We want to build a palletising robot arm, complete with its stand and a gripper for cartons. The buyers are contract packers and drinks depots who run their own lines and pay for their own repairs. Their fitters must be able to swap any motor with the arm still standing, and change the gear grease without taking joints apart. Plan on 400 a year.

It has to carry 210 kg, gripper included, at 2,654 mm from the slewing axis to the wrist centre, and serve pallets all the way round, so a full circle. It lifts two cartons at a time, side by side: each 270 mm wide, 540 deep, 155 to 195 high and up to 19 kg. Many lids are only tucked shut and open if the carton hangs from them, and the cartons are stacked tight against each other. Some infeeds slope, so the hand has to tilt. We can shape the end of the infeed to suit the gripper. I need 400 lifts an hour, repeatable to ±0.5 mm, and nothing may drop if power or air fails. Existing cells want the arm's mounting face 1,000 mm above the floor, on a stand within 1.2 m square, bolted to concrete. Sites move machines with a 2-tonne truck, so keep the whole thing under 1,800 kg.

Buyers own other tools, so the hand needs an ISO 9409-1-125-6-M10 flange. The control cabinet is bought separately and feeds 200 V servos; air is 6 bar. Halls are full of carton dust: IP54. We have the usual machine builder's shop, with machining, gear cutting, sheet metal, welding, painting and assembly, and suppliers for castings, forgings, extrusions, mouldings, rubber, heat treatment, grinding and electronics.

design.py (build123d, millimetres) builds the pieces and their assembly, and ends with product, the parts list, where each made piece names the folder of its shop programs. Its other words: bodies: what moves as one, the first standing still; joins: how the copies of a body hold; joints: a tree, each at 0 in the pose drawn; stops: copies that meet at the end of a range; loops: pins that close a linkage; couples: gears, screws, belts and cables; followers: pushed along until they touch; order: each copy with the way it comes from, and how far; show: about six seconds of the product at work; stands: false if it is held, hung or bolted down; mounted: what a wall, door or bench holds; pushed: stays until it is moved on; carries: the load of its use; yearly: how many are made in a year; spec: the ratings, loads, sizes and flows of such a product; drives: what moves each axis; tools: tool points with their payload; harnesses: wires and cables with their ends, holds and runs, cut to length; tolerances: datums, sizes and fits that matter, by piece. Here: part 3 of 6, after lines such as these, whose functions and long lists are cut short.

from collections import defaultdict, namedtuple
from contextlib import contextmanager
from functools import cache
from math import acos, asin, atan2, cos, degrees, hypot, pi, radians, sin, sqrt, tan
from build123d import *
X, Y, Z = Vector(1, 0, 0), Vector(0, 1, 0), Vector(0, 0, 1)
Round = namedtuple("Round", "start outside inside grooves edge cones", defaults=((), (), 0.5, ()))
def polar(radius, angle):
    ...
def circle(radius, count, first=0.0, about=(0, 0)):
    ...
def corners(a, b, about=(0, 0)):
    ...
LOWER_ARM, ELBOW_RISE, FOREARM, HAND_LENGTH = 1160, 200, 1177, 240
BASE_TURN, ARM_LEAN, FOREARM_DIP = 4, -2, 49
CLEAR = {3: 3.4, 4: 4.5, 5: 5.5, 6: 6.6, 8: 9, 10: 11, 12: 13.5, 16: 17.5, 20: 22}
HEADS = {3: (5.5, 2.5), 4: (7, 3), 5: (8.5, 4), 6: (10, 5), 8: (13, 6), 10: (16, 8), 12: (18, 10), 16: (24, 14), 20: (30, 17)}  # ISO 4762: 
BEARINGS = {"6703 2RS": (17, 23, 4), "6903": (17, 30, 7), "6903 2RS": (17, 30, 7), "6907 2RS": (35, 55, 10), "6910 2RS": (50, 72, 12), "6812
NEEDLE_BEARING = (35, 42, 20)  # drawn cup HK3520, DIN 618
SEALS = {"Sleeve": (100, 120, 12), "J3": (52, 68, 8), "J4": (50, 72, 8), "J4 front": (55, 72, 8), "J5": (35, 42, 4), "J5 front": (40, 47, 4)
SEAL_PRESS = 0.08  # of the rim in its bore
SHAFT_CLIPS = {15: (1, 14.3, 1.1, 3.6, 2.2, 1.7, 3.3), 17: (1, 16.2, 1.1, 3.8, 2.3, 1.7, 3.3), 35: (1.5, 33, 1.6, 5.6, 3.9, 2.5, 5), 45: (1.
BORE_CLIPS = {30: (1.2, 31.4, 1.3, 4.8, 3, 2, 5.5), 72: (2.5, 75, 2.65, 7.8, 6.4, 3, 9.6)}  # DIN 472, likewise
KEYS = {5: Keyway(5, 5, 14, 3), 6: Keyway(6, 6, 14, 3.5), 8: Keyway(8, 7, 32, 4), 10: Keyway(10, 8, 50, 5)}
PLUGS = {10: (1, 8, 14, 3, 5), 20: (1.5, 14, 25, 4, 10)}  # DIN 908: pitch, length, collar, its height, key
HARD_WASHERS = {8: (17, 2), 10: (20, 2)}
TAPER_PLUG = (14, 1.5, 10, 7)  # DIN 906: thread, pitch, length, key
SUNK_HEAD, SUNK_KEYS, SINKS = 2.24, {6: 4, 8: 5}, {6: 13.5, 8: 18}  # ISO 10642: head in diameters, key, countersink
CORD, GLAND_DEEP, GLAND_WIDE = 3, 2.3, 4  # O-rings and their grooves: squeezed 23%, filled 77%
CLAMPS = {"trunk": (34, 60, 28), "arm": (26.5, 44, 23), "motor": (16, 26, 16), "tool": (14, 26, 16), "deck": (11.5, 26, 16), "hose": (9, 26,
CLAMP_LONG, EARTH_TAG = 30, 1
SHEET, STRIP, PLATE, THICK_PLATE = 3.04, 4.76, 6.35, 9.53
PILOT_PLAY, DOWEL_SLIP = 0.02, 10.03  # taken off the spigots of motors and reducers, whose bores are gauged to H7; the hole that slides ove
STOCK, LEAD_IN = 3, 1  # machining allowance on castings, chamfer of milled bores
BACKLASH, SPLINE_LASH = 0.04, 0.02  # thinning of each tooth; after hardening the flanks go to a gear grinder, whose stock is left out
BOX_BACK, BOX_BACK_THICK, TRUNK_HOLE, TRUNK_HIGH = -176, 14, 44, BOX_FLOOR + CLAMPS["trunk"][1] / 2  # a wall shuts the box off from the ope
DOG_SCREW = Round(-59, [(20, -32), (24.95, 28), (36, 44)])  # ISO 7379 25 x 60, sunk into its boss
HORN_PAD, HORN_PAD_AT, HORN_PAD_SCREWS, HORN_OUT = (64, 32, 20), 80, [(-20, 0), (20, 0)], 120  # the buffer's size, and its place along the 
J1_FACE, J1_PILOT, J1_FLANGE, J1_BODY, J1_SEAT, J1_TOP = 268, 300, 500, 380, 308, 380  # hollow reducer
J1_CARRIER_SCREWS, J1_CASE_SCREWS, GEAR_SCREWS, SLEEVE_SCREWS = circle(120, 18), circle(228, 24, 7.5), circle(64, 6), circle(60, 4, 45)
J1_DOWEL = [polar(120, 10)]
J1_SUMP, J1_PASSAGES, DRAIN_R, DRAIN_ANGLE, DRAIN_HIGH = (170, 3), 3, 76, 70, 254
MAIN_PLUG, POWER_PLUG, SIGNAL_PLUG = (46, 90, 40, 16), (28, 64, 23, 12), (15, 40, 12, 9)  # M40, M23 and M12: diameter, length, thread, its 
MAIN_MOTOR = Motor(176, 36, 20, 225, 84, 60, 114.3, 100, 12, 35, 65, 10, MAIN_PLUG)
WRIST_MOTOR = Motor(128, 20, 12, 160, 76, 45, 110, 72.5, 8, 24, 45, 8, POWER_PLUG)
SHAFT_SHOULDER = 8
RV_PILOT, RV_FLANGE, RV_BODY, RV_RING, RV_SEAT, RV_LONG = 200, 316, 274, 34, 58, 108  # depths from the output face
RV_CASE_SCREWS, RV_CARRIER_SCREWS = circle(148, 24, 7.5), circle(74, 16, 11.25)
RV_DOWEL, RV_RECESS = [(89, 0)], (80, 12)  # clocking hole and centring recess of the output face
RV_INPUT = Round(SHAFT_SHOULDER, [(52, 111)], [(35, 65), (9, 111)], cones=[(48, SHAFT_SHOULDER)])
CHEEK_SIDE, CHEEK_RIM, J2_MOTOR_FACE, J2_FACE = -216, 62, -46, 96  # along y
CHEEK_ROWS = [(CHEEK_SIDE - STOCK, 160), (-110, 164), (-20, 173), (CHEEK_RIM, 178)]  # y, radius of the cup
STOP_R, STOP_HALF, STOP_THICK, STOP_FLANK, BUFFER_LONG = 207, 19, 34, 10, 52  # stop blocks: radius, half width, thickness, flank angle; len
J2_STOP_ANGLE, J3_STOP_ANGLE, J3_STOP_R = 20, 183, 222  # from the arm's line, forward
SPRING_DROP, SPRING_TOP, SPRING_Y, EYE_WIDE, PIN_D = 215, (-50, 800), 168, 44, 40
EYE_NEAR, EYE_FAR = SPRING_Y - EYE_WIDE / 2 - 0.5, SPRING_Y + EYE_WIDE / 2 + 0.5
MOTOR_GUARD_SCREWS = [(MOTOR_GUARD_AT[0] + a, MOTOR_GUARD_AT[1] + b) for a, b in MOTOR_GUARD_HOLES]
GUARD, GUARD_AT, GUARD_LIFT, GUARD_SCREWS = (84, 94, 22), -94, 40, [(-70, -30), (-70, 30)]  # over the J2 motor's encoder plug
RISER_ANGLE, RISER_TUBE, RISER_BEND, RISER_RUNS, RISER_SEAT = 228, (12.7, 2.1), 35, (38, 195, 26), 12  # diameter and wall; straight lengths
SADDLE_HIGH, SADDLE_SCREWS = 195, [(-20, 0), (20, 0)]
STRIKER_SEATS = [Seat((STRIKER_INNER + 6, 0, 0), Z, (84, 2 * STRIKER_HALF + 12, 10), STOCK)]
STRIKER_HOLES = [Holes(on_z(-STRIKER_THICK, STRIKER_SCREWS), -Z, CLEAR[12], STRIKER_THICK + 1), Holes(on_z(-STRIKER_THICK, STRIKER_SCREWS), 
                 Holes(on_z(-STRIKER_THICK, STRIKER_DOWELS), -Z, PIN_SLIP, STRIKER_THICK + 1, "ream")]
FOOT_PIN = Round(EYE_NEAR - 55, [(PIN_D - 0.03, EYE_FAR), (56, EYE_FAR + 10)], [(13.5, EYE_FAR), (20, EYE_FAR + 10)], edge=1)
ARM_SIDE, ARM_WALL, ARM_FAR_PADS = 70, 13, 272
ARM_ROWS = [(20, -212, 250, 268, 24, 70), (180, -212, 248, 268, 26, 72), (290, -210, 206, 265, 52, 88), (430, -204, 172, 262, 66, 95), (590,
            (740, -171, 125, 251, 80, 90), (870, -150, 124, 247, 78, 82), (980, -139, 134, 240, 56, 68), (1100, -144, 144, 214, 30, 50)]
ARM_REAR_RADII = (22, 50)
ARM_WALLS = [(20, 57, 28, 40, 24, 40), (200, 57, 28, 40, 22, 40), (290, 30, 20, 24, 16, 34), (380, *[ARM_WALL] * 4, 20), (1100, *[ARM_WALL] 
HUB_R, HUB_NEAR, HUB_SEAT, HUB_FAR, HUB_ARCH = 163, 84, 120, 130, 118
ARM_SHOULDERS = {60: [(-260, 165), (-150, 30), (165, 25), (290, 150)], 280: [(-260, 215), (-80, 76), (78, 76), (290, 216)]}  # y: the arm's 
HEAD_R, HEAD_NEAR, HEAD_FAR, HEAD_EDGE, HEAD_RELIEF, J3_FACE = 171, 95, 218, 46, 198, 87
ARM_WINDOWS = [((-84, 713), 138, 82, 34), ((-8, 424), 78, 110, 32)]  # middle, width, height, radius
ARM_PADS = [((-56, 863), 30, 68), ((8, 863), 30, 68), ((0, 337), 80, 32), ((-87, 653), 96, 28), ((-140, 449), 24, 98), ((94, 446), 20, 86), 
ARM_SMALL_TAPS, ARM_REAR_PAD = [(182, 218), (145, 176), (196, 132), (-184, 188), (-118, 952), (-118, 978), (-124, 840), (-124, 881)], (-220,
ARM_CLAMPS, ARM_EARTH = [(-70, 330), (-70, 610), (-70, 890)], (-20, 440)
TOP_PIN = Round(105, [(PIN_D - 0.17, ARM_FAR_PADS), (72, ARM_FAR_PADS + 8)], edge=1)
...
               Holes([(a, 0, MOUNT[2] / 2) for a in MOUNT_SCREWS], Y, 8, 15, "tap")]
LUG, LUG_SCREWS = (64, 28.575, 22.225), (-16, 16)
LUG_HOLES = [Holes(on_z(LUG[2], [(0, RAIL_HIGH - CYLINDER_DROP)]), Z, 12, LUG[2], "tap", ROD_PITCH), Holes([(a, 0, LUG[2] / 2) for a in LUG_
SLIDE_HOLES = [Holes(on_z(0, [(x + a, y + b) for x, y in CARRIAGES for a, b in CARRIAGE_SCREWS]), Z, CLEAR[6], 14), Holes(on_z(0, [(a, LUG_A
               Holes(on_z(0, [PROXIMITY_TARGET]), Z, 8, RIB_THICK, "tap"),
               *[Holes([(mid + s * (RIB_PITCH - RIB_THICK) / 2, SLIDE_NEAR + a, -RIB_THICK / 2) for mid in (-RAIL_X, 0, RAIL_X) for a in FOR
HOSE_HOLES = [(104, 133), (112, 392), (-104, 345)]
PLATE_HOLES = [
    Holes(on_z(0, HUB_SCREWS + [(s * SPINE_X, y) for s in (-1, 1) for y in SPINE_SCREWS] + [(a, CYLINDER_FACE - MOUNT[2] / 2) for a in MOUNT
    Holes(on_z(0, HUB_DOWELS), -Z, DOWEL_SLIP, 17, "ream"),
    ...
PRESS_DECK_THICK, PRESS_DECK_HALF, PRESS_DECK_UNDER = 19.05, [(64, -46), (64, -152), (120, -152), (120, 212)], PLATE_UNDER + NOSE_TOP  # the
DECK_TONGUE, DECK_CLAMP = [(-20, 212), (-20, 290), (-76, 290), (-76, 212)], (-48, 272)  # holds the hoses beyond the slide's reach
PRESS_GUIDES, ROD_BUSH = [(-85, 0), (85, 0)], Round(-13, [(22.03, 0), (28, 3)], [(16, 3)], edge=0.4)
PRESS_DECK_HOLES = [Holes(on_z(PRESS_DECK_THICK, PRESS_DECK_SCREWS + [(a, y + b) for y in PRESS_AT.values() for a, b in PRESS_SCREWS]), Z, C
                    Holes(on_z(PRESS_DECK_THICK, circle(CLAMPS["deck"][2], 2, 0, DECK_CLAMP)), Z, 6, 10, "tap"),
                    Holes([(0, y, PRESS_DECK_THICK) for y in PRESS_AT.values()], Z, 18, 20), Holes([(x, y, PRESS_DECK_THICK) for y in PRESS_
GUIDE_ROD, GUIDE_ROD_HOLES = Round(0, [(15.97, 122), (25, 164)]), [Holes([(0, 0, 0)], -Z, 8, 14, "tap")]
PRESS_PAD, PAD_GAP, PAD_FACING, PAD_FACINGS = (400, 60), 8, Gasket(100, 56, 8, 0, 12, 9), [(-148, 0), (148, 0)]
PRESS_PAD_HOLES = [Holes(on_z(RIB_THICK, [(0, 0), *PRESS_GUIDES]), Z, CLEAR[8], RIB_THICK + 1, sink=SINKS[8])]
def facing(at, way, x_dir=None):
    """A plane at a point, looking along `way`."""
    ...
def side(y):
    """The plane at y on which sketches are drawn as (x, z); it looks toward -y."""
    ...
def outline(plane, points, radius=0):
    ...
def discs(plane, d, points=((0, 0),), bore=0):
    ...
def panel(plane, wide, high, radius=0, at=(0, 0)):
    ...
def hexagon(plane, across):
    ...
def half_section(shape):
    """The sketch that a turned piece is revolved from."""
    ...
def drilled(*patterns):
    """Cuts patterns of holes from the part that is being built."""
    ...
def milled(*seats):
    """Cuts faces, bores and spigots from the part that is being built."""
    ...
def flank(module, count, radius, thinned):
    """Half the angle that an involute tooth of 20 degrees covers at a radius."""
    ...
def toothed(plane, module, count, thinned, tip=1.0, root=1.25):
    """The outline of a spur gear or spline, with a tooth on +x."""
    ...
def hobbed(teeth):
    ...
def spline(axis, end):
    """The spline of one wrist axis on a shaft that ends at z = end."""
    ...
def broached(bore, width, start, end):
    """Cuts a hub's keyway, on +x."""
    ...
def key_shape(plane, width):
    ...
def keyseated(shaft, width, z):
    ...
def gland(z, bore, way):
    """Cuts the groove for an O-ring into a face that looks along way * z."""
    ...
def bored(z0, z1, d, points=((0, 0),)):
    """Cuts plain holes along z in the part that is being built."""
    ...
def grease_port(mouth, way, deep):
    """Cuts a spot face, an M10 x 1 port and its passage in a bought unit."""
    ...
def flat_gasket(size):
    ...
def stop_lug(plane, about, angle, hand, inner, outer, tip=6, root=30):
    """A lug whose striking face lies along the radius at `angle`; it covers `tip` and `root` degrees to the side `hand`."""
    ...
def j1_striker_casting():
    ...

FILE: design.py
def make_j1_striker():
    with BuildPart() as striker:
        add(j1_striker_casting())
        milled(*STRIKER_SEATS)
        drilled(*STRIKER_HOLES)
    return striker.part


def make_foot_pin():
    with BuildPart() as pin:
        revolve(half_section(FOOT_PIN))
    return pin.part


# ================================================================ lower arm
def arm_section(row, walls=(0,) * 6):
    (z, rear, front, far, near_front, far_front), (_, near_wall, rear_wall, front_wall, far_wall, least) = row, walls
    rear, front, near, far = rear + rear_wall, front - front_wall, ARM_SIDE + near_wall, far - far_wall
    spots = [Vector(x, y) for x, y in ((front, near), (front, far), (rear, far), (rear, near))]
    radii, ways = [max(r - far_wall, least) for r in (near_front, far_front, *ARM_REAR_RADII[::-1])], (X, Y, -X, -Y, X)
    with BuildSketch(Plane.XY.offset(z)) as sketch:
        with BuildLine():
            blends = [Bezier(p - come * r, p - come * 0.45 * r, p + go * 0.45 * r, p + go * r) for p, r, come, go in zip(spots, radii, ways, ways[1:])]
            for blend, following in zip(blends, blends[1:] + blends):
                Line(blend @ 1, following @ 0)
        make_face()
    return sketch.sketch


def evenly(rows, step):
    """Rows at even steps, on smooth curves that pass through the given ones without overshooting."""
    rates = [[(v - u) / (b[0] - a[0]) for u, v in zip(a, b)] for a, b in zip(rows, rows[1:])]
    slopes = [rates[0], *([2 * p * q / (p + q) if p * q > 0 else 0 for p, q in zip(a, b)] for a, b in zip(rates, rates[1:])), rates[-1]]
    for z in range(rows[0][0], rows[-1][0] + 1, step):
        k = max(j for j in range(len(rates)) if rows[j][0] <= z)
        h = rows[k + 1][0] - rows[k][0]
        t = (z - rows[k][0]) / h
        yield [(1 - t) ** 2 * ((1 + 2 * t) * a + t * h * p) + t * t * ((3 - 2 * t) * b + (t - 1) * h * q) for a, b, p, q in zip(rows[k], rows[k + 1], slopes[k], slopes[k + 1])]


def arm_body(*tables):
    with BuildPart() as body:
        loft([arm_section(*rows) for rows in zip(*(evenly(table, 45) for table in tables))])
    return body.part

@cache
def lower_arm_casting():
    head, seat = Plane((0, 0, LOWER_ARM)), J3_FACE + RV_SEAT
    with BuildPart() as room:
        add(arm_body(ARM_ROWS, ARM_WALLS))
        extrude(discs(side(300), 2 * HEAD_R + 4, [(0, LOWER_ARM)]), 300, mode=Mode.SUBTRACT)
        extrude(discs(side(ARM_SIDE + 38), 2 * J3_STOP_R + 50, [(0, LOWER_ARM)]), 100, mode=Mode.SUBTRACT)  # the wall is thicker under the stop
    with BuildPart() as arm:
        add(arm_body(ARM_ROWS))
        add(room.part, mode=Mode.SUBTRACT)
        for y, end in ((EYE_NEAR - 1, ARM_SIDE + 6), (EYE_FAR + 1, ARM_FAR_PADS)):  # bosses for the gas spring's pin
            extrude(discs(side(y), 70, [SPRING_TOP]), y - end)
        for at, wide, high in ARM_PADS:
            extrude(panel(side(ARM_SIDE + 8), wide, high, 9, at), 11)
        for at in ARM_CLAMPS:
            extrude(panel(side(ARM_FAR_PADS + STOCK), 72, 38, 8, at), 32)
        extrude(discs(side(ARM_FAR_PADS + STOCK), 28, [ARM_EARTH]), 20)
        extrude(discs(side(ARM_FAR_PADS + STOCK), 82, [SPRING_TOP]), 36)
        extrude(panel(Plane.YZ.offset(ARM_REAR_PAD[0]), 44, 64, 10, ARM_REAR_PAD[1:]), 24)
        loft([outline(side(y), [*edge, (edge[-1][0], 0), (edge[0][0], 0)]) for y, edge in ARM_SHOULDERS.items()], ruled=True, mode=Mode.SUBTRACT)
        extrude(discs(side(300), 2 * HUB_ARCH), 300 - HUB_FAR - 2, mode=Mode.SUBTRACT)  # way to the hub's screws
        extrude(discs(side(HUB_FAR), 2 * HUB_R), HUB_FAR - HUB_NEAR)
        extrude(discs(side(HUB_NEAR), 2 * CHEEK_ROWS[-1][1] - 6), 30, mode=Mode.SUBTRACT)
        extrude(discs(side(J2_FACE - STOCK), RV_PILOT - 2 * STOCK), 30, mode=Mode.SUBTRACT)
        with BuildSketch(head) as dome:
            Polygon((0, HEAD_NEAR), (HEAD_R, HEAD_NEAR), (HEAD_R, HEAD_FAR), (0, HEAD_FAR), align=None)
            fillet(dome.vertices().sort_by_distance((HEAD_R, HEAD_FAR))[0], HEAD_EDGE)
        revolve(axis=Axis(head.origin, Y))
        extrude(discs(side(HEAD_NEAR), 2 * HEAD_RELIEF, [(0, LOWER_ARM)]), 40, mode=Mode.SUBTRACT)
        bowl = [(0, 80), (161, 80), (161, seat - STOCK), (134, seat - STOCK), (134, seat + 26), (139, seat + 30), (139, J3_FACE + RV_LONG - 2), (134, J3_FACE + RV_LONG + 3), (0, J3_FACE + RV_LONG + 3)]
        revolve(outline(head, bowl), Axis(head.origin, Y), mode=Mode.SUBTRACT)
        for at, wide, high, radius in ARM_WINDOWS:
            extrude(panel(side(ARM_SIDE + ARM_WALL + 8), wide, high, radius, at), 40, mode=Mode.SUBTRACT)
    return arm.part


def make_lower_arm():
    with BuildPart() as arm:
        add(lower_arm_casting())
        milled(*ARM_SEATS)
        drilled(*ARM_HOLDS, *ARM_HOLES)
    return arm.part


def make_top_pin():
    with BuildPart() as pin:
        revolve(half_section(TOP_PIN))
        drilled(*TOP_PIN_HOLES)
    return pin.part


def make_stop_block():
    lean = STOP_HALF * tan(radians(STOP_FLANK))
    with BuildPart() as block:
        extrude(outline(Plane.XY, [(x + lean * x * y / STOP_HALF**2, y) for x, y in corners(STOP_HALF, STOP_HALF)], 2), STOP_THICK)
        extrude(discs(Plane.XY, -STOP_SEATS[0].core), -STOP_SUNK)
        drilled(*STOP_HOLES)
    return block.part


# ================================================================ elbow
def gearbox_section(x):
    """Wraps the flanges of the three wrist motors."""
    (y4, z4), (y5, z5), (y6, z6) = ((round(y), round(z)) for y, z in WRIST_MOTOR_AT.values())
    half = WRIST_MOTOR.square / 2 + 1
    return outline(Plane.YZ.offset(x), [(y6 - half, z6 - half), (70, z6 - half), (y5 + half, z5 - half), (y5 + half, z5 + half), (y4 + half + 45, z4 + half), (y4 - half, z4 + half), (y6 - half, z6 + half + 30)], 22)


@cache
def elbow_housing_casting():
    axis = Axis((0, 0, ELBOW_RISE), X)
    along = Plane(axis.position)  # sketches as (x, radius)
    with BuildPart() as buttress:
        extrude(outline(side(J3_FACE + 3), BUTTRESS), J3_FACE + 3 - BUTTRESS_TOE[1])
        with BuildSketch() as cove:
            corner, tail = (-STOCK, BUTTRESS_COVE[0]), BUTTRESS[0][0]
            Polygon((-STOCK, BUTTRESS_TOE[1]), corner, (tail, BARREL_FACE - STOCK), (tail, BUTTRESS_TOE[1]), align=None)
            fillet(cove.vertices().sort_by_distance(corner)[0], BUTTRESS_COVE[1])
        extrude(amount=ELBOW_RISE, mode=Mode.SUBTRACT)
        split(bisect_by=Plane(BUTTRESS_TOE, z_dir=(0, *polar(1, 90 - BUTTRESS_SLOPE))))
    with BuildPart() as housing:
        extrude(gearbox_section(-STOCK), ROOT_START + STOCK)
        revolve(outline(along, [(-10, 0), (-10, 230), (GEARBOX_LONG, 205), (GEARBOX_ROOM + 12, 168), (ROOT_START, ROOT_R), (ROOT_START, 0)]), axis, mode=Mode.INTERSECT)
        extrude(discs(Plane.YZ.offset(ROOT_FACE + STOCK), 2 * ROOT_R, [(0, ELBOW_RISE)]), -61)
        extrude(discs(side(J3_FACE + 5), 2 * BARREL_R), J3_FACE + 5 - BARREL_FACE + STOCK)
        extrude(outline(side(J3_FACE + 3), [(0, 0), (110, -50), (150, 60), (150, 150), (0, 150)], 10), J3_FACE + 3 - BARREL_FACE + STOCK)  # web up to the gearbox
        add(buttress.part)
        extrude(outline(side(66), [(92, -85), (150, -40), (156, 120), (92, 120)], 10), 126)
        extrude(panel(side(JUNCTION_BACK), *JUNCTION, 12, JUNCTION_AT), JUNCTION_BACK - JUNCTION_FACE + STOCK)
        for angle, hand in J3_LUGS:
            extrude(stop_lug(side(67), (0, 0), angle, hand, 115, 238, 10, 64), 23)
        extrude(panel(side(ELBOW_CLAMP[1] + STOCK), 72, 38, 8, ELBOW_CLAMP[::2]), 90)
        extrude(discs(side(J3_FACE + 5), 2 * HEAD_R + 8), -200, mode=Mode.SUBTRACT)  # clears the arm's head
        with BuildSketch(Plane.YZ.offset(GEARBOX_WALL)) as gears:
            with Locations((0, ELBOW_RISE)):
                Circle(81)
            with Locations(*WRIST_MOTOR_AT.values()):
                Circle(WRIST_MOTOR.pilot / 2 + 1)
        extrude(amount=GEARBOX_ROOM - GEARBOX_WALL, mode=Mode.SUBTRACT)
        extrude(discs(Plane.YZ.offset(GEARBOX_WALL), 162, [(0, ELBOW_RISE)]), ROOT_FACE, mode=Mode.SUBTRACT)
        extrude(discs(Plane.YZ.offset(GEARBOX_ROOM + 16), 192, [(0, ELBOW_RISE)]), 28, mode=Mode.SUBTRACT)
        extrude(outline(Plane.YZ.offset(32), GEARBOX_POCKET, 16), GEARBOX_ROOM - 32, mode=Mode.SUBTRACT)
        extrude(discs(Plane.YZ.offset(-10), WRIST_MOTOR.pilot - 2 * STOCK, WRIST_MOTOR_AT.values()), 40, mode=Mode.SUBTRACT)
        extrude(discs(side(BARREL_WEB - 2), 176), 30, mode=Mode.SUBTRACT)
        extrude(discs(side(100), BARREL_CORE), 70, mode=Mode.SUBTRACT)
        extrude(panel(side(JUNCTION_BACK - 12), ELBOW_GASKET.wide - 2 * ELBOW_GASKET.rim, ELBOW_GASKET.high - 2 * ELBOW_GASKET.rim, 10, JUNCTION_AT), 120, mode=Mode.SUBTRACT)
    return housing.part


def make_elbow_housing():
    with BuildPart() as housing:
        add(elbow_housing_casting())
        milled(*ELBOW_SEATS, ELBOW_WEB)
        drilled(*ELBOW_HOLES)
    return housing.part


def make_motor_adapter():
    with BuildPart() as adapter:
        revolve(half_section(ADAPTER))
        extrude(panel(Plane.XY, ADAPTER_WIDE, ADAPTER_WIDE), ADAPTER_END, mode=Mode.INTERSECT)
        drilled(*ADAPTER_HOLES)
    return adapter.part


def make_clamp_ring():
    with BuildPart() as ring:
        extrude(discs(Plane.XY, CLAMP_RING[0], bore=CLAMP_RING[1]), STRIP)
        bored(0, STRIP, CLEAR[16], RV_CARRIER_SCREWS)
    return ring.part


def make_elbow_plate():
    with BuildPart() as plate:
        extrude(panel(Plane.XY, *JUNCTION, 10), SHEET)
        for d, points in ((CLEAR[5], ELBOW_PLATE_SCREWS), (20.4, ELBOW_SOCKETS)):
            with Locations(*points):
                Hole(d / 2)
    return plate.part


def make_elbow_gasket():
    return flat_gasket(ELBOW_GASKET)


def make_cable_arm():
    with BuildPart() as arm:
        extrude(panel(Plane.XY, CABLE_ARM + 32, 48, 8, (-CABLE_ARM / 2, 0)), THICK_PLATE)
        drilled(*CABLE_ARM_HOLES)
    return arm.part


def make_cable_shelf():
    with BuildPart() as shelf:
        extrude(panel(Plane.XY, *SHELF, 8), THICK_PLATE)
        drilled(*SHELF_HOLES)
    return shelf.part


def wrist_pinion(axis):
    with BuildPart() as pinion:
        revolve(half_section(PINIONS[axis]))
        broached(WRIST_MOTOR.shaft_d, WRIST_MOTOR.key, SHAFT_SHOULDER, WRIST_DRIVES[axis][1].end)
        hobbed(WRIST_DRIVES[axis][1])
    return pinion.part


def make_j4_pinion():
    return wrist_pinion(4)


def make_j5_pinion():
    return wrist_pinion(5)


def make_j6_pinion():
    return wrist_pinion(6)


def make_gear_carrier():
    with BuildPart() as carrier:
        revolve(half_section(GEAR_CARRIER))
        drilled(*GEAR_CARRIER_HOLES)
    return carrier.part


def make_j4_gear():
    with BuildPart() as gear:
        revolve(half_section(J4_GEAR))
        drilled(*J4_GEAR_HOLES)
        hobbed(WRIST_DRIVES[4][2])
        hobbed(spline(4, J4_GEAR.outside[-1][1]))
    return gear.part


def make_bearing_retainer():
    with BuildPart() as ring:
        extrude(discs(Plane.XY, RETAINER[0], bore=RETAINER[1]), SHEET)
        bored(0, SHEET, CLEAR[4], RETAINER_SCREWS)
    return ring.part


def make_j5_gear():
    with BuildPart() as gear:
        revolve(half_section(J5_GEAR))
        drilled(*J5_GEAR_HOLES)
        hobbed(WRIST_DRIVES[5][2])
        hobbed(spline(5, J5_GEAR.outside[-1][1]))
    return gear.part


def make_j6_gear():
    with BuildPart() as gear:
        revolve(half_section(J6_GEAR))
        broached(15, 5, J6_GEAR.start, J6_GEAR.outside[-1][1])
        hobbed(WRIST_DRIVES[6][2])
    return gear.part


def make_j6_drive_shaft():
    with BuildPart() as shaft:
        revolve(half_section(J6_DRIVE_SHAFT))
        keyseated(15, 5, J6_KEY_AT)
        hobbed(spline(6, J6_DRIVE_SHAFT.outside[-1][1]))
    return shaft.part


# ================================================================ forearm
def socket_spline(axis, z=0):
    return toothed(Plane.XY.offset(z), *TUBES[axis][4:6], thinned=0, tip=SPLINE_TIP, root=SPLINE_ROOT)


def socket_bores(axis):
    """Bore, diameter of lead-in and undercut, and depth of a tube's end before its spline is cut."""
    module, count, long = TUBES[axis][4:]
    return round(module * (count - 2 * SPLINE_ROOT) + 0.1, 1), round(module * (count + 2 * SPLINE_TIP) + 0.3, 1), long + SPLINE_PLAY


def drive_tube(axis):
    """Its splines are packed with MoS2 paste."""
    (d, wall, start, end), (bore, wide, deep) = TUBES[axis][:4], socket_bores(axis)
    socket = [(0, 0), (wide, 0), (bore, (wide - bore) / 2), (bore, deep - UNDERCUT), (wide, deep - UNDERCUT), (wide, deep), (0, deep)]
    with BuildPart() as tube:
        extrude(discs(Plane.XY.offset(start), d, bore=d - 2 * wall), end - start)
        for z, way in ((start, 1), (end, -1)):
            revolve(outline(Plane.XZ, [(size / 2, z + way * far) for size, far in socket]), mode=Mode.SUBTRACT)
            extrude(socket_spline(axis, z), deep - UNDERCUT / 2, dir=Z * way, mode=Mode.SUBTRACT)
    return tube.part


def guide_bush(axis):
    with BuildPart() as bush:
        revolve(half_section(GUIDE_BUSHES[axis]))
    return bush.part


def make_j5_guide_bush():
    return guide_bush(5)


def make_j6_guide_bush():
    return guide_bush(6)


def make_j4_tube():
    return drive_tube(4)


def make_j5_tube():
    return drive_tube(5)


def make_j6_tube():
    return drive_tube(6)


@cache
def forearm_casting():
    back, front, root, (large, small) = ROOT_FACE - STOCK, DRUM_START + 6 + STOCK, ROOT_FACE + ROOT_THICK, FOREARM_FLANGES
    throats = {(root + STOCK, TUBE_R[0]): 22, (TUBE_END - STOCK, TUBE_R[1]): 12}
    with BuildPart() as forearm:
        with BuildSketch() as section:
            Polygon((back, 0), (front, 0), (front, 85), (DRUM_START + STOCK, 85), (DRUM_START + STOCK, small), (TUBE_END - STOCK, small), *list(throats)[::-1], (root + STOCK, large), (back, large), align=None)
            for spot, radius in throats.items():
                fillet(section.vertices().sort_by_distance(spot)[0], radius)
            for seat in FOREARM_BACKS:  # the cutter runs out in a cast groove, and so leaves no sharp step
                x, r, way = seat.at[0] + seat.way.X / 2, -seat.core / 2, seat.way.X
                add(outline(Plane.XY, [(x, r), (x + 4 * way, r - 4 * way), (x + 4 * way, r + 4 * way)]), mode=Mode.SUBTRACT)
        revolve(axis=Axis.X)
        for x in FOREARM_CLAMPS:
            extrude(panel(side(FOREARM_PAD), 38, 54, 8, (x, 0)), 22, taper=-8)
            fillet(forearm.edges(Select.NEW), 3)
        revolve(outline(Plane.XY, [(back, 0), (front, 0), (front, TUBE_R[1] - TUBE_WALL), (back, TUBE_R[0] - TUBE_WALL)]), Axis.X, mode=Mode.SUBTRACT)
    return forearm.part


def make_forearm():
    with BuildPart() as forearm:
        add(forearm_casting())
        milled(*FOREARM_SEATS, *FOREARM_BACKS)
        drilled(*FOREARM_HOLES)
    return forearm.part


def make_j4_drum():
    with BuildPart() as drum:
        revolve(half_section(DRUM))
        milled(DRUM_FLAT)
        drilled(*DRUM_HOLES, *DRUM_SIDE_HOLES, DRUM_ZERO)
    return drum.part


# ================================================================ wrist
@cache
def wrist_body_casting():
    back, face = -WRIST_FACE - WRIST_SPIGOT - STOCK, -WRIST_FACE - STOCK
    with BuildPart() as body:
        with BuildSketch() as neck:
            Polygon((back, 0), (0, 0), (0, NECK_TUBE_R), (2 - WRIST_FLANGE, NECK_TUBE_R), (2 - WRIST_FLANGE, WRIST_FLANGE_R), (face, WRIST_FLANGE_R), (face, 53), (back, 53), align=None)
            fillet(neck.vertices().sort_by_distance((-WRIST_FLANGE, NECK_TUBE_R))[0], 16)
        revolve(axis=Axis.X)
        extrude(discs(side(WRIST_FAR + STOCK), 2 * WRIST_HUB_R), WRIST_FAR - WRIST_NEAR + 2 * STOCK)
        fillet(body.edges(Select.NEW), 4)
        Sphere(60, rotation=(90, 0, 0), mode=Mode.SUBTRACT)  # room for the mitre gears
        extrude(discs(Plane.YZ, 66), back - 1, mode=Mode.SUBTRACT)
        extrude(discs(side(0), 86), 80, mode=Mode.SUBTRACT)
        extrude(discs(side(0), 72), -80, mode=Mode.SUBTRACT)
    return body.part


def make_wrist_body():
    with BuildPart() as body:
        add(wrist_body_casting())
        milled(*WRIST_SEATS, *WRIST_BACKS)
        drilled(*WRIST_HOLES)
    return body.part


def cheek_outline(plane, low):
    with BuildSketch(plane) as sketch:
        Circle(CHEEK_R)
        Rectangle(2 * CHEEK_R, -low, align=(Align.CENTER, Align.MAX))
    return sketch.sketch


@cache
def wrist_fork_casting():
    low = FORK_FOOT - STOCK
    roof = [(FORK_HALF, low), *FORK_ROOF]
    with BuildPart() as fork:
        extrude(outline(side(0), roof + [(-x, z) for x, z in roof[::-1]]), FORK_HALF, both=True)  # the bridge that carries J6
        extrude(discs(Plane.XY, 2 * FORK_CORNER_R), 2 * low, mode=Mode.INTERSECT)
        extrude(discs(side(CHEEK_NEAR), 2 * WRIST_HUB_R + 6), CHEEK_NEAR - RING_INNER, mode=Mode.SUBTRACT)
        ends = [polar(200, 90 + s * (J5_SWING + 0.5)) for s in (-1, 1)]
        for x, z in ends:  # the neck swings into these hollows
            extrude(discs(Plane((0, 0, 0), Y, (x, 0, z)), 2 * NECK_TUBE_R + 4), 200, mode=Mode.SUBTRACT)
        extrude(outline(side(0), [(0, 0), ends[0], (200, 10), (-200, 10), ends[1]]), NECK_TUBE_R + 2.5, both=True, mode=Mode.SUBTRACT)
        extrude(discs(side(RING_INNER), 2 * RING_R), RING_INNER - RING_FACE + STOCK)
        fillet(fork.edges(Select.NEW), 3)
        extrude(panel(side(-FORK_HALF + 2), 16, 30, at=(0, -132)), 9)  # rib under the ring
        extrude(cheek_outline(side(CHEEK_FAR + STOCK), low), CHEEK_FAR + STOCK - CHEEK_NEAR)
        extrude(discs(side(RING_INNER + 1), J5_PILOT - 2 * STOCK), 60, mode=Mode.SUBTRACT)
        extrude(panel(side(CHEEK_FLOOR + STOCK), GEAR_POCKET[0] - 2 * STOCK, GEAR_POCKET[1] - 2 * STOCK, 10, (0, -SPUR_STEP)), -50, mode=Mode.SUBTRACT)
        extrude(discs(side(15), 54, [(0, 0), (0, -2 * SPUR_STEP)]), -80, mode=Mode.SUBTRACT)
        extrude(discs(Plane.XY.offset(-2 * SPUR_STEP + 4), 62), -60, mode=Mode.SUBTRACT)
    return fork.part


def make_wrist_fork():
    with BuildPart() as fork:
        add(wrist_fork_casting())
        milled(*FORK_SEATS)
        drilled(*FORK_HOLES)
    return fork.part


def make_j5_shaft():
    with BuildPart() as shaft:
        revolve(half_section(J5_SHAFT))
        keyseated(45, 6, J5_KEY_AT)
        hobbed(spline(5, J5_SHAFT.outside[-1][1]))
    return shaft.part


def make_j6_shaft():
    with BuildPart() as shaft:
        revolve(half_section(J6_SHAFT))
        keyseated(15, 5, MITRE_KEY_AT)
        hobbed(spline(6, J6_SHAFT.outside[-1][1]))
    return shaft.part


def make_cross_shaft():
    with BuildPart() as shaft:
        revolve(half_section(CROSS_SHAFT))
        for z in (MITRE_KEY_AT, SPUR_KEY_AT):
            keyseated(15, 5, z)
    return shaft.part


def make_spacer():
    with BuildPart() as spacer:
        revolve(half_section(SPACER))
    return spacer.part


def make_cartridge():
    with BuildPart() as cartridge:
        revolve(half_section(CARTRIDGE))
        extrude(panel(Plane.XY, 100, CARTRIDGE_FLATS), 100, mode=Mode.INTERSECT)
        drilled(*CARTRIDGE_HOLES)
    return cartridge.part


def make_spur_gear():
    with BuildPart() as gear:
        revolve(half_section(SPUR_GEAR))
        broached(15, 5, SPUR_TEETH.start, SPUR_TEETH.end)
        hobbed(SPUR_TEETH)
    return gear.part


def make_idler():
    with BuildPart() as gear:
        revolve(half_section(IDLER))
        hobbed(SPUR_TEETH)
    return gear.part


def make_idler_pin():
    with BuildPart() as pin:
        revolve(half_section(IDLER_PIN))
    return pin.part


def make_j5_cover():
    with BuildPart() as cover:
        revolve(half_section(J5_COVER))
        drilled(*J5_COVER_HOLES, J5_COVER_PLUG)
    return cover.part


def make_gear_cover():
    with BuildPart() as cover:
        extrude(cheek_outline(Plane.XY, FORK_FOOT + 1), PLATE)
        drilled(*GEAR_COVER_HOLES)
    return cover.part


def make_clamp_pad():
    with BuildPart() as pad:
        extrude(panel(Plane.XY, CLAMP_LONG + 2, 2 * CLAMPS["tool"][2] + 20, 5), THICK_PLATE)
        drilled(*CLAMP_PAD_HOLES)
    return pad.part


def make_wrist_gasket():
    return flat_gasket(WRIST_GASKET)


def make_tool_flange():
    with BuildPart() as flange:
        revolve(half_section(TOOL_FLANGE))
        drilled(*TOOL_FLANGE_HOLES, FLANGE_ZERO)
    return flange.part


# ================================================================ gripper
def make_gripper_hub():
    with BuildPart() as hub:
        revolve(half_section(GRIPPER_HUB))
        drilled(*GRIPPER_HUB_HOLES)
    return hub.part

@cache
def gripper_plate_blank():
    half = PLATE_QUARTER + [(x, -y) for x, y in PLATE_QUARTER[::-1]]
    with BuildPart() as plate:
        extrude(outline(Plane.XY, half + [(-x, y) for x, y in half[::-1]], 14), PLATE_THICK)
        with Locations((0, -225), (0, 0), (0, 225)):
            Hole(42)
        with Locations(*HOSE_HOLES):
            Hole(12)
    return plate.part


def make_gripper_plate():
    with BuildPart() as plate:
        add(gripper_plate_blank())
        drilled(*PLATE_HOLES)
    return plate.part


@cache
def spine_blank():
    with BuildPart() as spine:
        extrude(outline(Plane.XY, SPINE_HALF + [(-x, y) for x, y in SPINE_HALF[::-1]], 6), SPINE_THICK)
        bored(0, SPINE_THICK, 18, SPINE_EYES)
    return spine.part


def make_spine():
    with BuildPart() as spine:
        add(spine_blank())
        drilled(*SPINE_HOLES)
    return spine.part


@cache
def slide_blank():
    finger, long = RIB_PITCH - RIB_THICK, SLIDE_FAR - SLIDE_NEAR
    with BuildPart() as slide:
        extrude(panel(Plane.XY, 2 * RAIL_X + finger, long, at=(0, SLIDE_NEAR + long / 2)), -RIB_THICK)
        for s in (-1, 1):  # the gussets stand in these slots
            extrude(panel(Plane.XY, RAIL_X - finger, 2 * long, 7, (s * RIB_PITCH, SLIDE_FAR - SLIDE_BAR - long)), -RIB_THICK, mode=Mode.SUBTRACT)
    return slide.part


def make_slide():
    with BuildPart() as slide:
        add(slide_blank())
        drilled(*SLIDE_HOLES)
    return slide.part


@cache
def fork_blank():
    with BuildPart() as fork:
        extrude(outline(Plane.XY, FORK_OUTLINE, 2.5), RIB_THICK)
    return fork.part


def make_fork():
    with BuildPart() as fork:
        add(fork_blank())
        drilled(*FORK_TINE_HOLES)
    return fork.part


@cache
def gusset_blank():
    with BuildPart() as gusset:
        extrude(outline(Plane.XY, GUSSET_OUTLINE, 2), RIB_THICK)
        with Locations(*GUSSET_WINDOWS):
            Hole(26)
    return gusset.part


def make_gusset():
    with BuildPart() as gusset:
        add(gusset_blank())
        drilled(*GUSSET_HOLES)
    return gusset.part


def make_stripper():
    with BuildPart() as plate:
        extrude(panel(Plane.XY, *STRIPPER, 6, (0, STRIPPER_TOP - STRIPPER[1] / 2)), STRIP)
        extrude(panel(Plane.XY, 2 * PRESS_DECK_HALF[-1][0] + 4, 40, 2, (0, NOSE_TOP + 19)), STRIP, mode=Mode.SUBTRACT)  # notch for the deck
        drilled(*STRIPPER_HOLES)
    return plate.part


def make_cylinder_mount():
    with BuildPart() as mount:
        extrude(panel(Plane.XY, *MOUNT[:2], at=(0, -MOUNT[1] / 2)), MOUNT[2])
        drilled(*MOUNT_HOLES)
    return mount.part


def make_rod_lug():
    with BuildPart() as lug:
        extrude(panel(Plane.XY, *LUG[:2], at=(0, LUG[1] / 2)), LUG[2])
        drilled(*LUG_HOLES)
    return lug.part


@cache
def press_deck_blank():
    with BuildPart() as deck:
        extrude(outline(Plane.XY, PRESS_DECK_HALF + DECK_TONGUE + [(-x, y) for x, y in PRESS_DECK_HALF[::-1]], 6), PRESS_DECK_THICK)
    return deck.part


def make_press_deck():
    with BuildPart() as deck:
        add(press_deck_blank())
        drilled(*PRESS_DECK_HOLES)
    return deck.part


def make_guide_rod():
    with BuildPart() as rod:
        revolve(half_section(GUIDE_ROD))
        drilled(*GUIDE_ROD_HOLES)
    return rod.part


def make_press_pad():
    with BuildPart() as pad:
        extrude(panel(Plane.XY, *PRESS_PAD, 10), RIB_THICK)
        drilled(*PRESS_PAD_HOLES)
    return pad.part


def make_pad_facing():
    """Cellular rubber: it grips the board, and evens out the heights of the two cartons."""
    with BuildPart() as rubber:
        extrude(panel(Plane.XY, *PAD_FACING[:3]), PAD_FACING.thick)
    return rubber.part


# ================================================================ bought units and standard parts
def motor_sockets(motor):
    """Mouth and direction of the power socket and of the encoder socket."""
    half, back = motor.square / 2, -motor.body
    if motor == MAIN_MOTOR:
        return ((-half - 18, 0, back + 34), -X), ((-motor.cap_d / 2 - 16, 0, back - 24), -X)
    return ((-half - 17, 0, back + 22), -Z), ((-motor.cap_d / 2 - 9, 0, back - motor.cap + 8), -Z)


def make_motor_case(motor):
    """AC servomotor with brake and encoder; the flange's face lies on z = 0, its sockets on -x."""
    half, back, screws = motor.square / 2, -motor.body, circle(motor.screw_r, 4, 45)
    power, encoder = (facing(*socket) for socket in motor_sockets(motor))
    with BuildPart() as case:
        for start, end, inset in ((-motor.flange, 0.72 * back, 3), (0.72 * back, back, 0)):  # stator, brake housing
            with BuildSketch(Plane.XY.offset(start)) as frame:
                Rectangle(motor.square - 2 * inset, motor.square - 2 * inset)
                chamfer(frame.vertices(), motor.corner)
                if inset:  # cooling ribs
                    with PolarLocations(half - inset, 4):
                        with GridLocations(0, 0.42 * half, 1, 3):
                            Rectangle(2 * inset - 1, 0.14 * half)
                with Locations(*screws):
                    Circle(HEADS[motor.screw][0] / 2 + 4, mode=Mode.SUBTRACT)
            extrude(frame.sketch.faces().sort_by(SortBy.AREA)[-1], start - end, dir=-Z)
        extrude(panel(Plane.XY, motor.square, motor.square, 16), -motor.flange)
        revolve(half_section(Round(back - motor.cap, [(motor.cap_d, back - 8), (motor.cap_d + 14, back + 1)], edge=3)))
        revolve(half_section(Round(-1, [(motor.pilot - PILOT_PLAY, 5)])))
        extrude(panel(Plane.YZ.offset(-half + 6), motor.plug[0] + 16, motor.plug[0] + 20, 6, (0, power.offset(-38).origin.Z)), -20)  # terminal box
        extrude(panel(Plane.YZ.offset(-half), 46, 40, 2, (0, -motor.flange - 26)), 4)  # rating plate
        extrude(discs(power, motor.plug[0] + 2), -60)
        extrude(panel(encoder, 24, 24, 6), 6 - motor.cap)
        for mouth, (thread, deep) in ((power, motor.plug[2:]), (encoder, SIGNAL_PLUG[2:])):
            extrude(discs(mouth, thread), -deep, mode=Mode.SUBTRACT)
        extrude(discs(Plane.XY.offset(back), 8.5, circle(0.74 * motor.screw_r, 4, 45)), -4)  # heads of the tie screws
        extrude(panel(Plane.XY.offset(back - motor.cap), 24, 34, 2), 0.6, mode=Mode.SUBTRACT)  # recess for the encoder's label
        if motor == MAIN_MOTOR:
            bored(back, back + 14, 6, GUARD_SCREWS + MOTOR_GUARD_SCREWS)
        for z in (-28, back + 18):  # races of the rotor's bearings
            bored(z - 0.03, z + 10.03, motor.shaft_d + 18.06)
        bored(back + 16, back + 30, motor.shaft_d + 6.1)
        bored(0, -motor.flange, CLEAR[motor.screw], screws)
        bored(6, -30, motor.shaft_d + 6.1)
        bored(-29.9, back + 29.9, half + 1)
        gland(0, round(motor.pilot) + 3, 1)
    return case.part


def make_motor_rotor(motor):
    with BuildPart() as rotor:
        revolve(half_section(Round(17 - motor.body, [(motor.shaft_d + 6, 30 - motor.body), (motor.square / 2, -30), (motor.shaft_d + 6, SHAFT_SHOULDER), (motor.shaft_d, motor.shaft)])))
        keyseated(motor.shaft_d, motor.key, (SHAFT_SHOULDER + motor.shaft) / 2)
        bored(motor.shaft, motor.shaft - 22, 8)
    return rotor.part


def make_j1_reducer_case():
    with BuildPart() as case:
        revolve(half_section(Round(J1_FACE + 12, [(J1_FLANGE, J1_SEAT), (J1_BODY - PILOT_PLAY, 340), (J1_BODY - 8, J1_TOP)], [(310.1, 292), (330.1, 368), (310.1, J1_TOP)], edge=1)))
        bored(J1_FACE, J1_SEAT, CLEAR[12], J1_CASE_SCREWS)
        bored(J1_FACE, J1_SEAT - 15, 20, J1_CASE_SCREWS)
        gland(J1_SEAT, 400, 1)
    return case.part


def make_j1_reducer_carrier():
    with BuildPart() as carrier:
        revolve(half_section(Round(J1_FACE, [(J1_PILOT - PILOT_PLAY, 278), (310, 292.1), (330, 367.9), (310, J1_TOP)], [(112, 330), (156.1, 360), (146.1, J1_TOP)], edge=1)))
        bored(J1_FACE, J1_FACE + 26, 16, J1_CARRIER_SCREWS)
        bored(J1_FACE, J1_FACE + 11, DOWEL_SLIP, J1_DOWEL)
        gland(J1_FACE, 180, -1)
        bored(J1_FACE, J1_FACE + J1_SUMP[1], J1_SUMP[0])
        bored(J1_FACE, J1_TOP, 16, circle(DRAIN_R, J1_PASSAGES, DRAIN_ANGLE + 60))
    return carrier.part


def make_j1_reducer_input():
    with BuildPart() as shaft:
        revolve(half_section(Round(330.1, [(156, 359.9), (145.97, 395)], [(108, 395)])))
        bored(395, 379, 8, GEAR_SCREWS)
    return shaft.part


def make_arm_reducer_case():
    with BuildPart() as case:
        revolve(half_section(Round(-RV_LONG, [(RV_BODY - 10, -RV_SEAT - 24), (RV_BODY - PILOT_PLAY, -RV_SEAT), (RV_FLANGE, -RV_RING), (270, -14)], [(216.1, -98), (232.1, -24), (216.1, -14)], [(RV_BODY - 2 * GLAND_DEEP, -RV_SEAT - 12, GLAND_WIDE)], 1)))
        bored(-RV_RING, -RV_SEAT, CLEAR[10], RV_CASE_SCREWS)
    return case.part


def make_arm_reducer_carrier():
    with BuildPart() as carrier:
        revolve(half_section(Round(-RV_LONG, [(216, -97.9), (232, -24.1), (216, -14), (RV_PILOT - PILOT_PLAY, 0)], [(53, -RV_RECESS[1]), (RV_RECESS[0], 0)], edge=1)))
        bored(0, -28, 16, RV_CARRIER_SCREWS)
        bored(0, -11, DOWEL_SLIP, RV_DOWEL)
        gland(0, 113, 1)
    return carrier.part


def make_arm_reducer_input():
    with BuildPart() as gear:
        revolve(half_section(RV_INPUT))
        broached(MAIN_MOTOR.shaft_d, MAIN_MOTOR.key, SHAFT_SHOULDER, MAIN_MOTOR.shaft)
    return gear.part


J4_FACE = FOREARM - WRIST_FACE


def make_j4_reducer_case():
    with BuildPart() as case:
        revolve(half_section(Round(850, [(J4_PILOT - PILOT_PLAY, DRUM_END), (DRUM_D, 932)], [(128.1, 860), (140.1, 922), (128.1, 932)], [(J4_PILOT - 2 * GLAND_DEEP, 890, GLAND_WIDE)], 1.5)))
        bored(DRUM_END, DRUM_END + 18, 10, DRUM_SCREWS)
    return case.part


def make_j4_reducer_carrier():
    with BuildPart() as carrier:
        revolve(half_section(Round(850, [(128, 860.1), (140, 921.9), (128, 935), (196, 951), (182, J4_FACE)], [(54.1, 860), (62.1, 920), (54.1, 930), (64, J4_FACE - 5), (WRIST_PILOT, J4_FACE)], edge=1)))
        bored(J4_FACE, J4_FACE - 19, 10, WRIST_SCREWS)
        bored(J4_FACE, J4_FACE - 11, DOWEL_SLIP, WRIST_DOWEL)
        grease_port(*J4_OUTLET, 66)
        gland(J4_FACE, 113, 1)
    return carrier.part


def make_j4_reducer_input():
    end = TUBES[4][3]
    with BuildPart() as sleeve:
        revolve(half_section(Round(end - TUBES[4][6], [(48.75, end), (43, end + 2), (SEALS["J4 front"][0], 848), (54, 860.1), (62, 919.9), (54, J4_INPUT_END)],
                                   [(36, J4_INPUT_SEAL - 12), (41.5, J4_INPUT_SEAL), (SEALS["J5 front"][1], J4_INPUT_END)], cones=[(51, end + 2)])))
        hobbed(spline(4, end))
    return sleeve.part


def make_j5_reducer_case():
    with BuildPart() as case:
        revolve(half_section(Round(70, [(J5_PILOT - PILOT_PLAY, -RING_FACE), (2 * RING_R, 127), (210, -J5_COVER_FACE)], [(156.1, 80), (170.1, 132), (156.1, 138), (52.1, -J5_COVER_FACE)], [(J5_PILOT - 2 * GLAND_DEEP, 92, GLAND_WIDE)], 1)))
        bored(-RING_FACE, 127, CLEAR[10], J5_CASE_SCREWS)
        bored(-J5_COVER_FACE, 130, 5, J5_COVER_SCREWS)
        bored(115, 127, 6, [polar(116, -45), polar(116, -90)])  # for drawing it off
        with Locations(Rot(0, 0, -FOREARM_DIP)):  # the carrier's screws are reached through the end wall
            with Locations(*J5_CARRIER_SCREWS):
                Hole(8.5)
        gland(-J5_COVER_FACE, 180, 1)
    return case.part


def make_j5_reducer_carrier():
    with BuildPart() as carrier:
        revolve(half_section(Round(58.5, [(90 - PILOT_PLAY, -WRIST_NEAR), (140, 70), (156, 80.1), (170, 131.9), (156, 137)], [(52.1, 75), (62.1, 125), (52.1, 137)], edge=1)))
        bored(-WRIST_NEAR, 140, CLEAR[10], J5_CARRIER_SCREWS)
        bored(126, 140, 17.5, J5_CARRIER_SCREWS)
        bored(-WRIST_NEAR, 11 - WRIST_NEAR, DOWEL_SLIP, J5_DOWEL)
        gland(-WRIST_NEAR, 128, -1)
    return carrier.part


def make_j5_reducer_input():
    with BuildPart() as shaft:
        revolve(half_section(Round(J5_SHAFT.start, [(LARGE_MITRE_SEAT, LARGE_MITRE.back), (52, 75.1), (62, 124.9), (52, 142)], [(28, 142)], [LARGE_MITRE_GROOVE])))
        keyseated(45, 6, J5_KEY_AT)
    return shaft.part


J6_APEX = 2 * SPUR_STEP  # the J6 reducer's z counts down from the lower mitre pair's apex
J6_SEAT, J6_OUT = -FORK_FOOT - J6_APEX, -J6_FACE - J6_APEX


def make_j6_reducer_case():
    with BuildPart() as case:
        extrude(panel(Plane.XY.offset(J6_SEAT), 2 * FORK_HALF, 2 * FORK_HALF), 12)
        extrude(discs(Plane.XY, 2 * FORK_CORNER_R, bore=150), J6_OUT, mode=Mode.INTERSECT)
        revolve(half_section(Round(J6_SEAT - 4, [(J6_PILOT - PILOT_PLAY, J6_SEAT), (172, 97)], [(56, 42), (22.1, 50), (144.1, 88), (132.1, 97)], [(169, 84, 3)], 1)))
        bored(J6_SEAT, J6_SEAT + 12, CLEAR[10], J6_CASE_SCREWS)
        gland(J6_SEAT, 140, -1)
        grease_port(*J6_OUTLET, 14)
        extrude(panel(Plane.XY.offset(76), 80, 10, at=(0, 88)), 30, mode=Mode.SUBTRACT)  # flat
    return case.part


def make_j6_reducer_carrier():
    with BuildPart() as carrier:
        revolve(half_section(Round(50.1, [(144, 87.9), (132, 99), (159.97, J6_OUT)], [(34.1, 90), (0, J6_OUT)], edge=1)))
        bored(J6_OUT, J6_OUT - 18, 10, FLANGE_SCREWS)
        bored(J6_OUT, J6_OUT - 11, DOWEL_SLIP, FLANGE_DOWEL)
    return carrier.part


def make_j6_reducer_input():
    with BuildPart() as shaft:
        revolve(half_section(Round(18, [(14.99, SMALL_MITRE.back), (22, 50.1), (34, 89.9)], (), [MITRE_GROOVE], 0.3)))
        keyseated(15, 5, MITRE_KEY_AT)
    return shaft.part


def make_mitre_gear(gear):
    """The cone's apex lies at the origin, a tooth and the keyway on +x."""
    m, cone, virtual = gear.module, gear.module * gear.count / sqrt(2), gear.count * sqrt(2)
    small = 1 - gear.face / cone

    def spot(scale, height):  # (radius, z) at a height above the pitch cone
        return scale * (cone + height) / sqrt(2), scale * (cone - height) / sqrt(2)

    front, heel = spot(small, -1.6 * m), spot(1, -2 * m)
    flanks = [polar(cone + h * m, 180 / virtual - flank(m, virtual, cone + h * m, 2 * BACKLASH)) for h in (-1.25, -0.6, 0, 0.55, 1.1)]
    gap = [(a - cone, b) for a, b in flanks] + [(a - cone, -b) for a, b in flanks[::-1]]
    ends = [outline(Plane((spot(k, 0)[0], 0, spot(k, 0)[1]), (1, 0, -1), (1, 0, 1)), [(a * k, b * k) for a, b in gap]) for k in (small - 0.06, 1.05)]
    with BuildPart() as mitre:
        revolve(outline(Plane.XZ, [(gear.bore / 2, front[1]), front, spot(small, m), spot(1, m), heel, (gear.hub_d / 2, heel[1]), (gear.hub_d / 2, gear.back),
                                   (gear.bore / 2 + 0.5, gear.back), (gear.bore / 2, gear.back - 0.5)]))
        cutter = loft(ends, ruled=True, mode=Mode.PRIVATE)
        with PolarLocations(0, gear.count, 180 / gear.count):
            add(cutter, mode=Mode.SUBTRACT)
        broached(gear.bore, gear.key, 0, gear.back)
    return mitre.part


def make_gas_spring_cylinder():
    """Its eye lies at the origin, and it runs along +z."""
    with BuildPart() as cylinder:
        revolve(half_section(Round(42, [(SPRING_TUBE, SPRING_BODY)], [(0, 60), (SPRING_BORE, SPRING_BODY - 40), (SPRING_ROD + 0.1, SPRING_BODY)], edge=2)))
        extrude(panel(side(0), 64, 50, at=(0, 25)), EYE_WIDE / 2, both=True)
        extrude(discs(side(0), 64), EYE_WIDE / 2, both=True)
        extrude(discs(side(0), PIN_D + 0.02), EYE_WIDE, both=True, mode=Mode.SUBTRACT)
    return cylinder.part


def make_gas_spring_rod():
    """Its eye lies at the origin, and it runs along -z."""
    piston = SPRING_BODY - 40 - SPRING_FULL
    with BuildPart() as rod:
        revolve(half_section(Round(piston - 20, [(SPRING_BORE - 0.1, piston), (SPRING_ROD, -70)])))
        extrude(outline(side(0), [(-42, 0), (42, 0), (28, -75), (-28, -75)]), EYE_WIDE / 2, both=True)
        extrude(discs(side(0), 84), EYE_WIDE / 2, both=True)
        extrude(discs(side(0), PIN_D + 0.02), EYE_WIDE, both=True, mode=Mode.SUBTRACT)
    return rod.part


def make_buffer():
    """Polyurethane block; its foot lies on z = 0."""
    with BuildPart() as buffer:
        extrude(panel(Plane.XY, 2 * STOP_HALF - 2, STOP_THICK - 2, 5, (0, 3)), BUFFER_LONG)
        fillet(buffer.edges().group_by(Axis.Z)[-1], 4)
        bored(0, BUFFER_LONG, CLEAR[6])
        bored(9, BUFFER_LONG, 12)
    return buffer.part


def make_j1_buffer():
    with BuildPart() as buffer:
        extrude(panel(Plane.XY, *HORN_PAD[:2], 5), HORN_PAD[2])
        fillet(buffer.edges().group_by(Axis.Z)[-1], 2)
        bored(0, HORN_PAD[2], CLEAR[6], HORN_PAD_SCREWS)
        bored(6, HORN_PAD[2], 12, HORN_PAD_SCREWS)
    return buffer.part


def make_bearing_ring(name, outer):
    bore, outside, wide = BEARINGS[name]
    race = bore + 0.32 * (outside - bore)
    with BuildPart() as ring:
        revolve(half_section(Round(0, [(outside if outer else race, wide)], [(race + 0.06 if outer else bore, wide)], edge=0.3)))
    return ring.part


def make_ring(bore, outside, wide):
    """Washers, spacers, and the caged balls of a bearing."""
    with BuildPart() as ring:
        extrude(discs(Plane.XY, outside, bore=bore), wide)
    return ring.part


def make_thin_bearing_ring(outer):
    """A ring of the 6703; the outer one carries both seals."""
    bore, outside, wide = BEARINGS["6703 2RS"]
    shape = Round(0, [(outside, wide)], [(18.66, 0.47), (21.26, wide - 0.47), (18.66, wide)], edge=0.15) if outer else Round(0, [(18.6, wide)], [(bore, wide)], edge=0.15)
    with BuildPart() as ring:
        revolve(half_section(shape))
    return ring.part


def make_needle_bearing():
    bore, outside, wide = NEEDLE_BEARING  # cup and needles as one ring
    with BuildPart() as cup:
        revolve(half_section(Round(0, [(outside, wide)], [(bore + 1, 1.5), (bore + 0.02, wide - 1.5), (bore + 1, wide)])))
    return cup.part


def make_rod_bush():
    with BuildPart() as bush:
        revolve(half_section(ROD_BUSH))
    return bush.part


def make_lip_seal(bore, outside, wide):
    r, big, t = bore / 2, (outside + SEAL_PRESS) / 2, min(1, wide / 7)  # lip as fitted, rim oversize by its press, without the garter spring
    with BuildPart() as seal:
        revolve(outline(Plane.XZ, [(r + t, 0), (big, 0), (big, wide), (big - 2 * t, wide), (big - 2 * t, 2 * t), (r + 3 * t, 2 * t), (r + 3 * t, wide - t), (r, wide - t), (r, wide - 2.5 * t)]))
    return seal.part


def make_o_ring(bore):
    with BuildPart() as ring:
        Torus((bore + CORD) / 2, CORD / 2)
    return ring.part


def make_circlip(size):
    thick, groove, _, lug, back, hole, gap = SHAFT_CLIPS[size]
    inner, across = groove / 2, gap / 2 + hole
    down = sqrt((inner + lug - hole) ** 2 - across**2)
    with BuildPart() as clip:
        with BuildSketch() as flat:
            with Locations((0, 0.2 * back)):
                Circle(inner + 0.8 * back)  # off centre: the ring thins toward its lugs
            with Locations((-across, -0.6 * inner), (across, -0.6 * inner)):
                Rectangle(2 * hole, inner + lug, align=(Align.CENTER, Align.MAX))
            Circle(inner + lug, mode=Mode.INTERSECT)
            Circle(inner, mode=Mode.SUBTRACT)
            Rectangle(gap, inner + 2 * lug, align=(Align.CENTER, Align.MAX), mode=Mode.SUBTRACT)
            fillet(flat.vertices(), 0.15 * back)
            with Locations((-across, -down), (across, -down)):
                Circle(hole / 2, mode=Mode.SUBTRACT)
        extrude(amount=thick)
    return clip.part


def make_bore_circlip(size):
    thick, groove, _, lug, back, hole, gap = BORE_CLIPS[size]
    outer, across = groove / 2, gap / 2 + hole
    reach = outer - lug + hole
    turn = asin(across / reach)
    with BuildPart() as clip:
        with BuildSketch() as flat:
            Circle(outer + back)
            with Locations((0, -0.2 * back)):
                Circle(outer - 0.8 * back, mode=Mode.SUBTRACT)
            with Locations(Rot(0, 0, degrees(turn)) * Pos(-gap / 4, -outer)):
                Rectangle(2 * hole + gap / 2, 2 * lug)
            mirror(about=Plane.YZ)
            Circle(outer, mode=Mode.INTERSECT)
            Rectangle(gap, groove, align=(Align.CENTER, Align.MAX), mode=Mode.SUBTRACT)
            fillet(flat.vertices(), 0.2 * back)
            with Locations(*[(s * across, -reach * cos(turn)) for s in (-1, 1)]):
                Circle(hole / 2, mode=Mode.SUBTRACT)
        extrude(amount=thick)
    return clip.part


def make_key(width):
    with BuildPart() as key:
        extrude(key_shape(Plane.XY, width), KEYS[width].height)
    return key.part


def make_dowel(d, long):
    with BuildPart() as dowel:
        revolve(half_section(Round(0, [(d, long)])))
    return dowel.part


def make_locating_pin(shape, land=0):
    r, high = shape.outside[-1][0] / 2, shape.outside[-1][1]
    with BuildPart() as pin:
        revolve(half_section(shape))
        if land:  # a diamond's lands lie on the y axis
            for s in (-1, 1):
                flats = [(land / 2, r), (0.8 * r, 0), (land / 2, -r), (r + 1, -r), (r + 1, r)]
                extrude(outline(Plane.XY, [(s * x, y) for x, y in flats]), high, mode=Mode.SUBTRACT)
    return pin.part


def make_screw(d, long):
    head, key = HEADS[d]
    with BuildPart() as screw:
        revolve(half_section(Round(-long, [(d, 0), (head, d)], edge=min(0.1 * d, 0.6))))
        extrude(hexagon(Plane.XY.offset(d), key), -0.55 * d, mode=Mode.SUBTRACT)
    return screw.part


def make_combi_screw(d, long):
    """The underside of its captive washer lies on z = 0."""
    wide, thick = HARD_WASHERS[d]
    with BuildPart() as screw:
        add(Pos(0, 0, thick) * make_screw(d, long))
        extrude(discs(Plane.XY, wide), thick)
    return screw.part


def make_sunk_screw(d, long):
    head = SUNK_HEAD * d / 2
    with BuildPart() as screw:
        revolve(outline(Plane.XZ, [(0, -long), (0.4 * d, -long), (d / 2, 0.1 * d - long), (d / 2, d / 2 - head), (head, 0), (0, 0)]))
        extrude(hexagon(Plane.XY, SUNK_KEYS[d]), -0.4 * d, mode=Mode.SUBTRACT)
    return screw.part


def make_shoulder_screw():
    with BuildPart() as screw:
        revolve(half_section(DOG_SCREW))
        extrude(hexagon(Plane.XY.offset(DOG_SCREW.outside[-1][1]), 12), -10, mode=Mode.SUBTRACT)
    return screw.part


def make_breather():
    with BuildPart() as cap:
        revolve(half_section(Round(-12, [(17, 4)], [(RISER_TUBE[0] - 0.4, 0), (3, 4)])))
    return cap.part


def make_grommet():
    with BuildPart() as grommet:
        revolve(half_section(Round(-PLATE_THICK - 2, [(26, -PLATE_THICK), (24, 0), (30, 2)], [(19, 2)], edge=0.8)))
    return grommet.part


def make_trunk_grommet():
    """The gaps between the wires in it are filled with silicone."""
    with BuildPart() as grommet:
        revolve(half_section(Round(-2, [(TRUNK_HOLE + 2, 0), (TRUNK_HOLE, BOX_BACK_THICK), (TRUNK_HOLE + 10, BOX_BACK_THICK + 3)], [(CLAMPS["trunk"][0], BOX_BACK_THICK + 3)], edge=0.8)))
    return grommet.part


def make_pipe_saddle():
    """It stands on z = 0, and the pipe runs along y."""
    d = RISER_TUBE[0]
    with BuildPart() as saddle:
        extrude(panel(Plane.XY, 56, 20, 4), 2)
        for wide, mode in ((d + 4, Mode.ADD), (d, Mode.SUBTRACT)):
            extrude(discs(side(0), wide, [(0, d / 2)]) & panel(side(0), wide, d, at=(0, d)), 10, both=True, mode=mode)
            extrude(panel(side(0), wide, d / 2, at=(0, d / 4)), 10, both=True, mode=mode)
        bored(0, 2, CLEAR[6], SADDLE_SCREWS)
    return saddle.part


def make_screw_plug(d):
    _, long, collar, high, key = PLUGS[d]
    with BuildPart() as plug:
        revolve(half_section(Round(-long, [(d, 0), (collar, high)])))
        extrude(hexagon(Plane.XY.offset(high), key), -d / 2, mode=Mode.SUBTRACT)
    return plug.part


def make_taper_plug():
    d, _, long, key = TAPER_PLUG
    with BuildPart() as plug:  # drawn at its mean diameter
        revolve(half_section(Round(-long, [(d, 0)], edge=0.9)))
        extrude(hexagon(Plane.XY, key), -long / 2, mode=Mode.SUBTRACT)
    return plug.part


def make_nut(d, across, high):
    with BuildPart() as nut:
        extrude(hexagon(Plane.XY, across), high)
        Hole(d / 2)
    return nut.part


def make_cable_clamp(kind):
    """Split block clamp; it stands on z = 0, and the cable runs along x."""
    bore, high, reach = CLAMPS[kind]  # its two halves are drawn as one
    with BuildPart() as clamp:
        extrude(panel(Plane.XY, CLAMP_LONG, 2 * reach + 16, 4), high)
        extrude(discs(Plane.YZ, bore, [(0, high / 2)]), CLAMP_LONG, both=True, mode=Mode.SUBTRACT)
        bored(0, high, CLEAR[6], [(0, -reach), (0, reach)])
    return clamp.part


def make_rail():
    with BuildPart() as rail:
        extrude(outline(Plane.YZ, [(s * y, z) for s, half in ((1, RAIL_SECTION), (-1, RAIL_SECTION[::-1])) for y, z in half]), RAIL_LONG / 2, both=True)
        bored(0, 22, 7, [(a, 0) for a in RAIL_SCREWS])
        bored(13, 22, 11, [(a, 0) for a in RAIL_SCREWS])
    return rail.part

def make_carriage():
    with BuildPart() as carriage:
        extrude(panel(Plane.XY.offset(5.5), 58, 48), RAIL_HIGH - 5.5)
        extrude(panel(Plane.XY.offset(6), 84, 46, 3), RAIL_HIGH - 8)
        extrude(outline(Plane.YZ, [(s * (y + 0.05), z + 0.05 * (z == 22)) for s, half in ((1, RAIL_SECTION), (-1, RAIL_SECTION[::-1])) for y, z in half]), 50, both=True, mode=Mode.SUBTRACT)
        bored(RAIL_HIGH, RAIL_HIGH - 8, 6, CARRIAGE_SCREWS)
    return carriage.part


def oval_piston(z, play=0):
    with BuildSketch(Plane.XY.offset(z)) as sketch:
        SlotOverall(*(size - play for size in OVAL_PISTON))
    return sketch.sketch
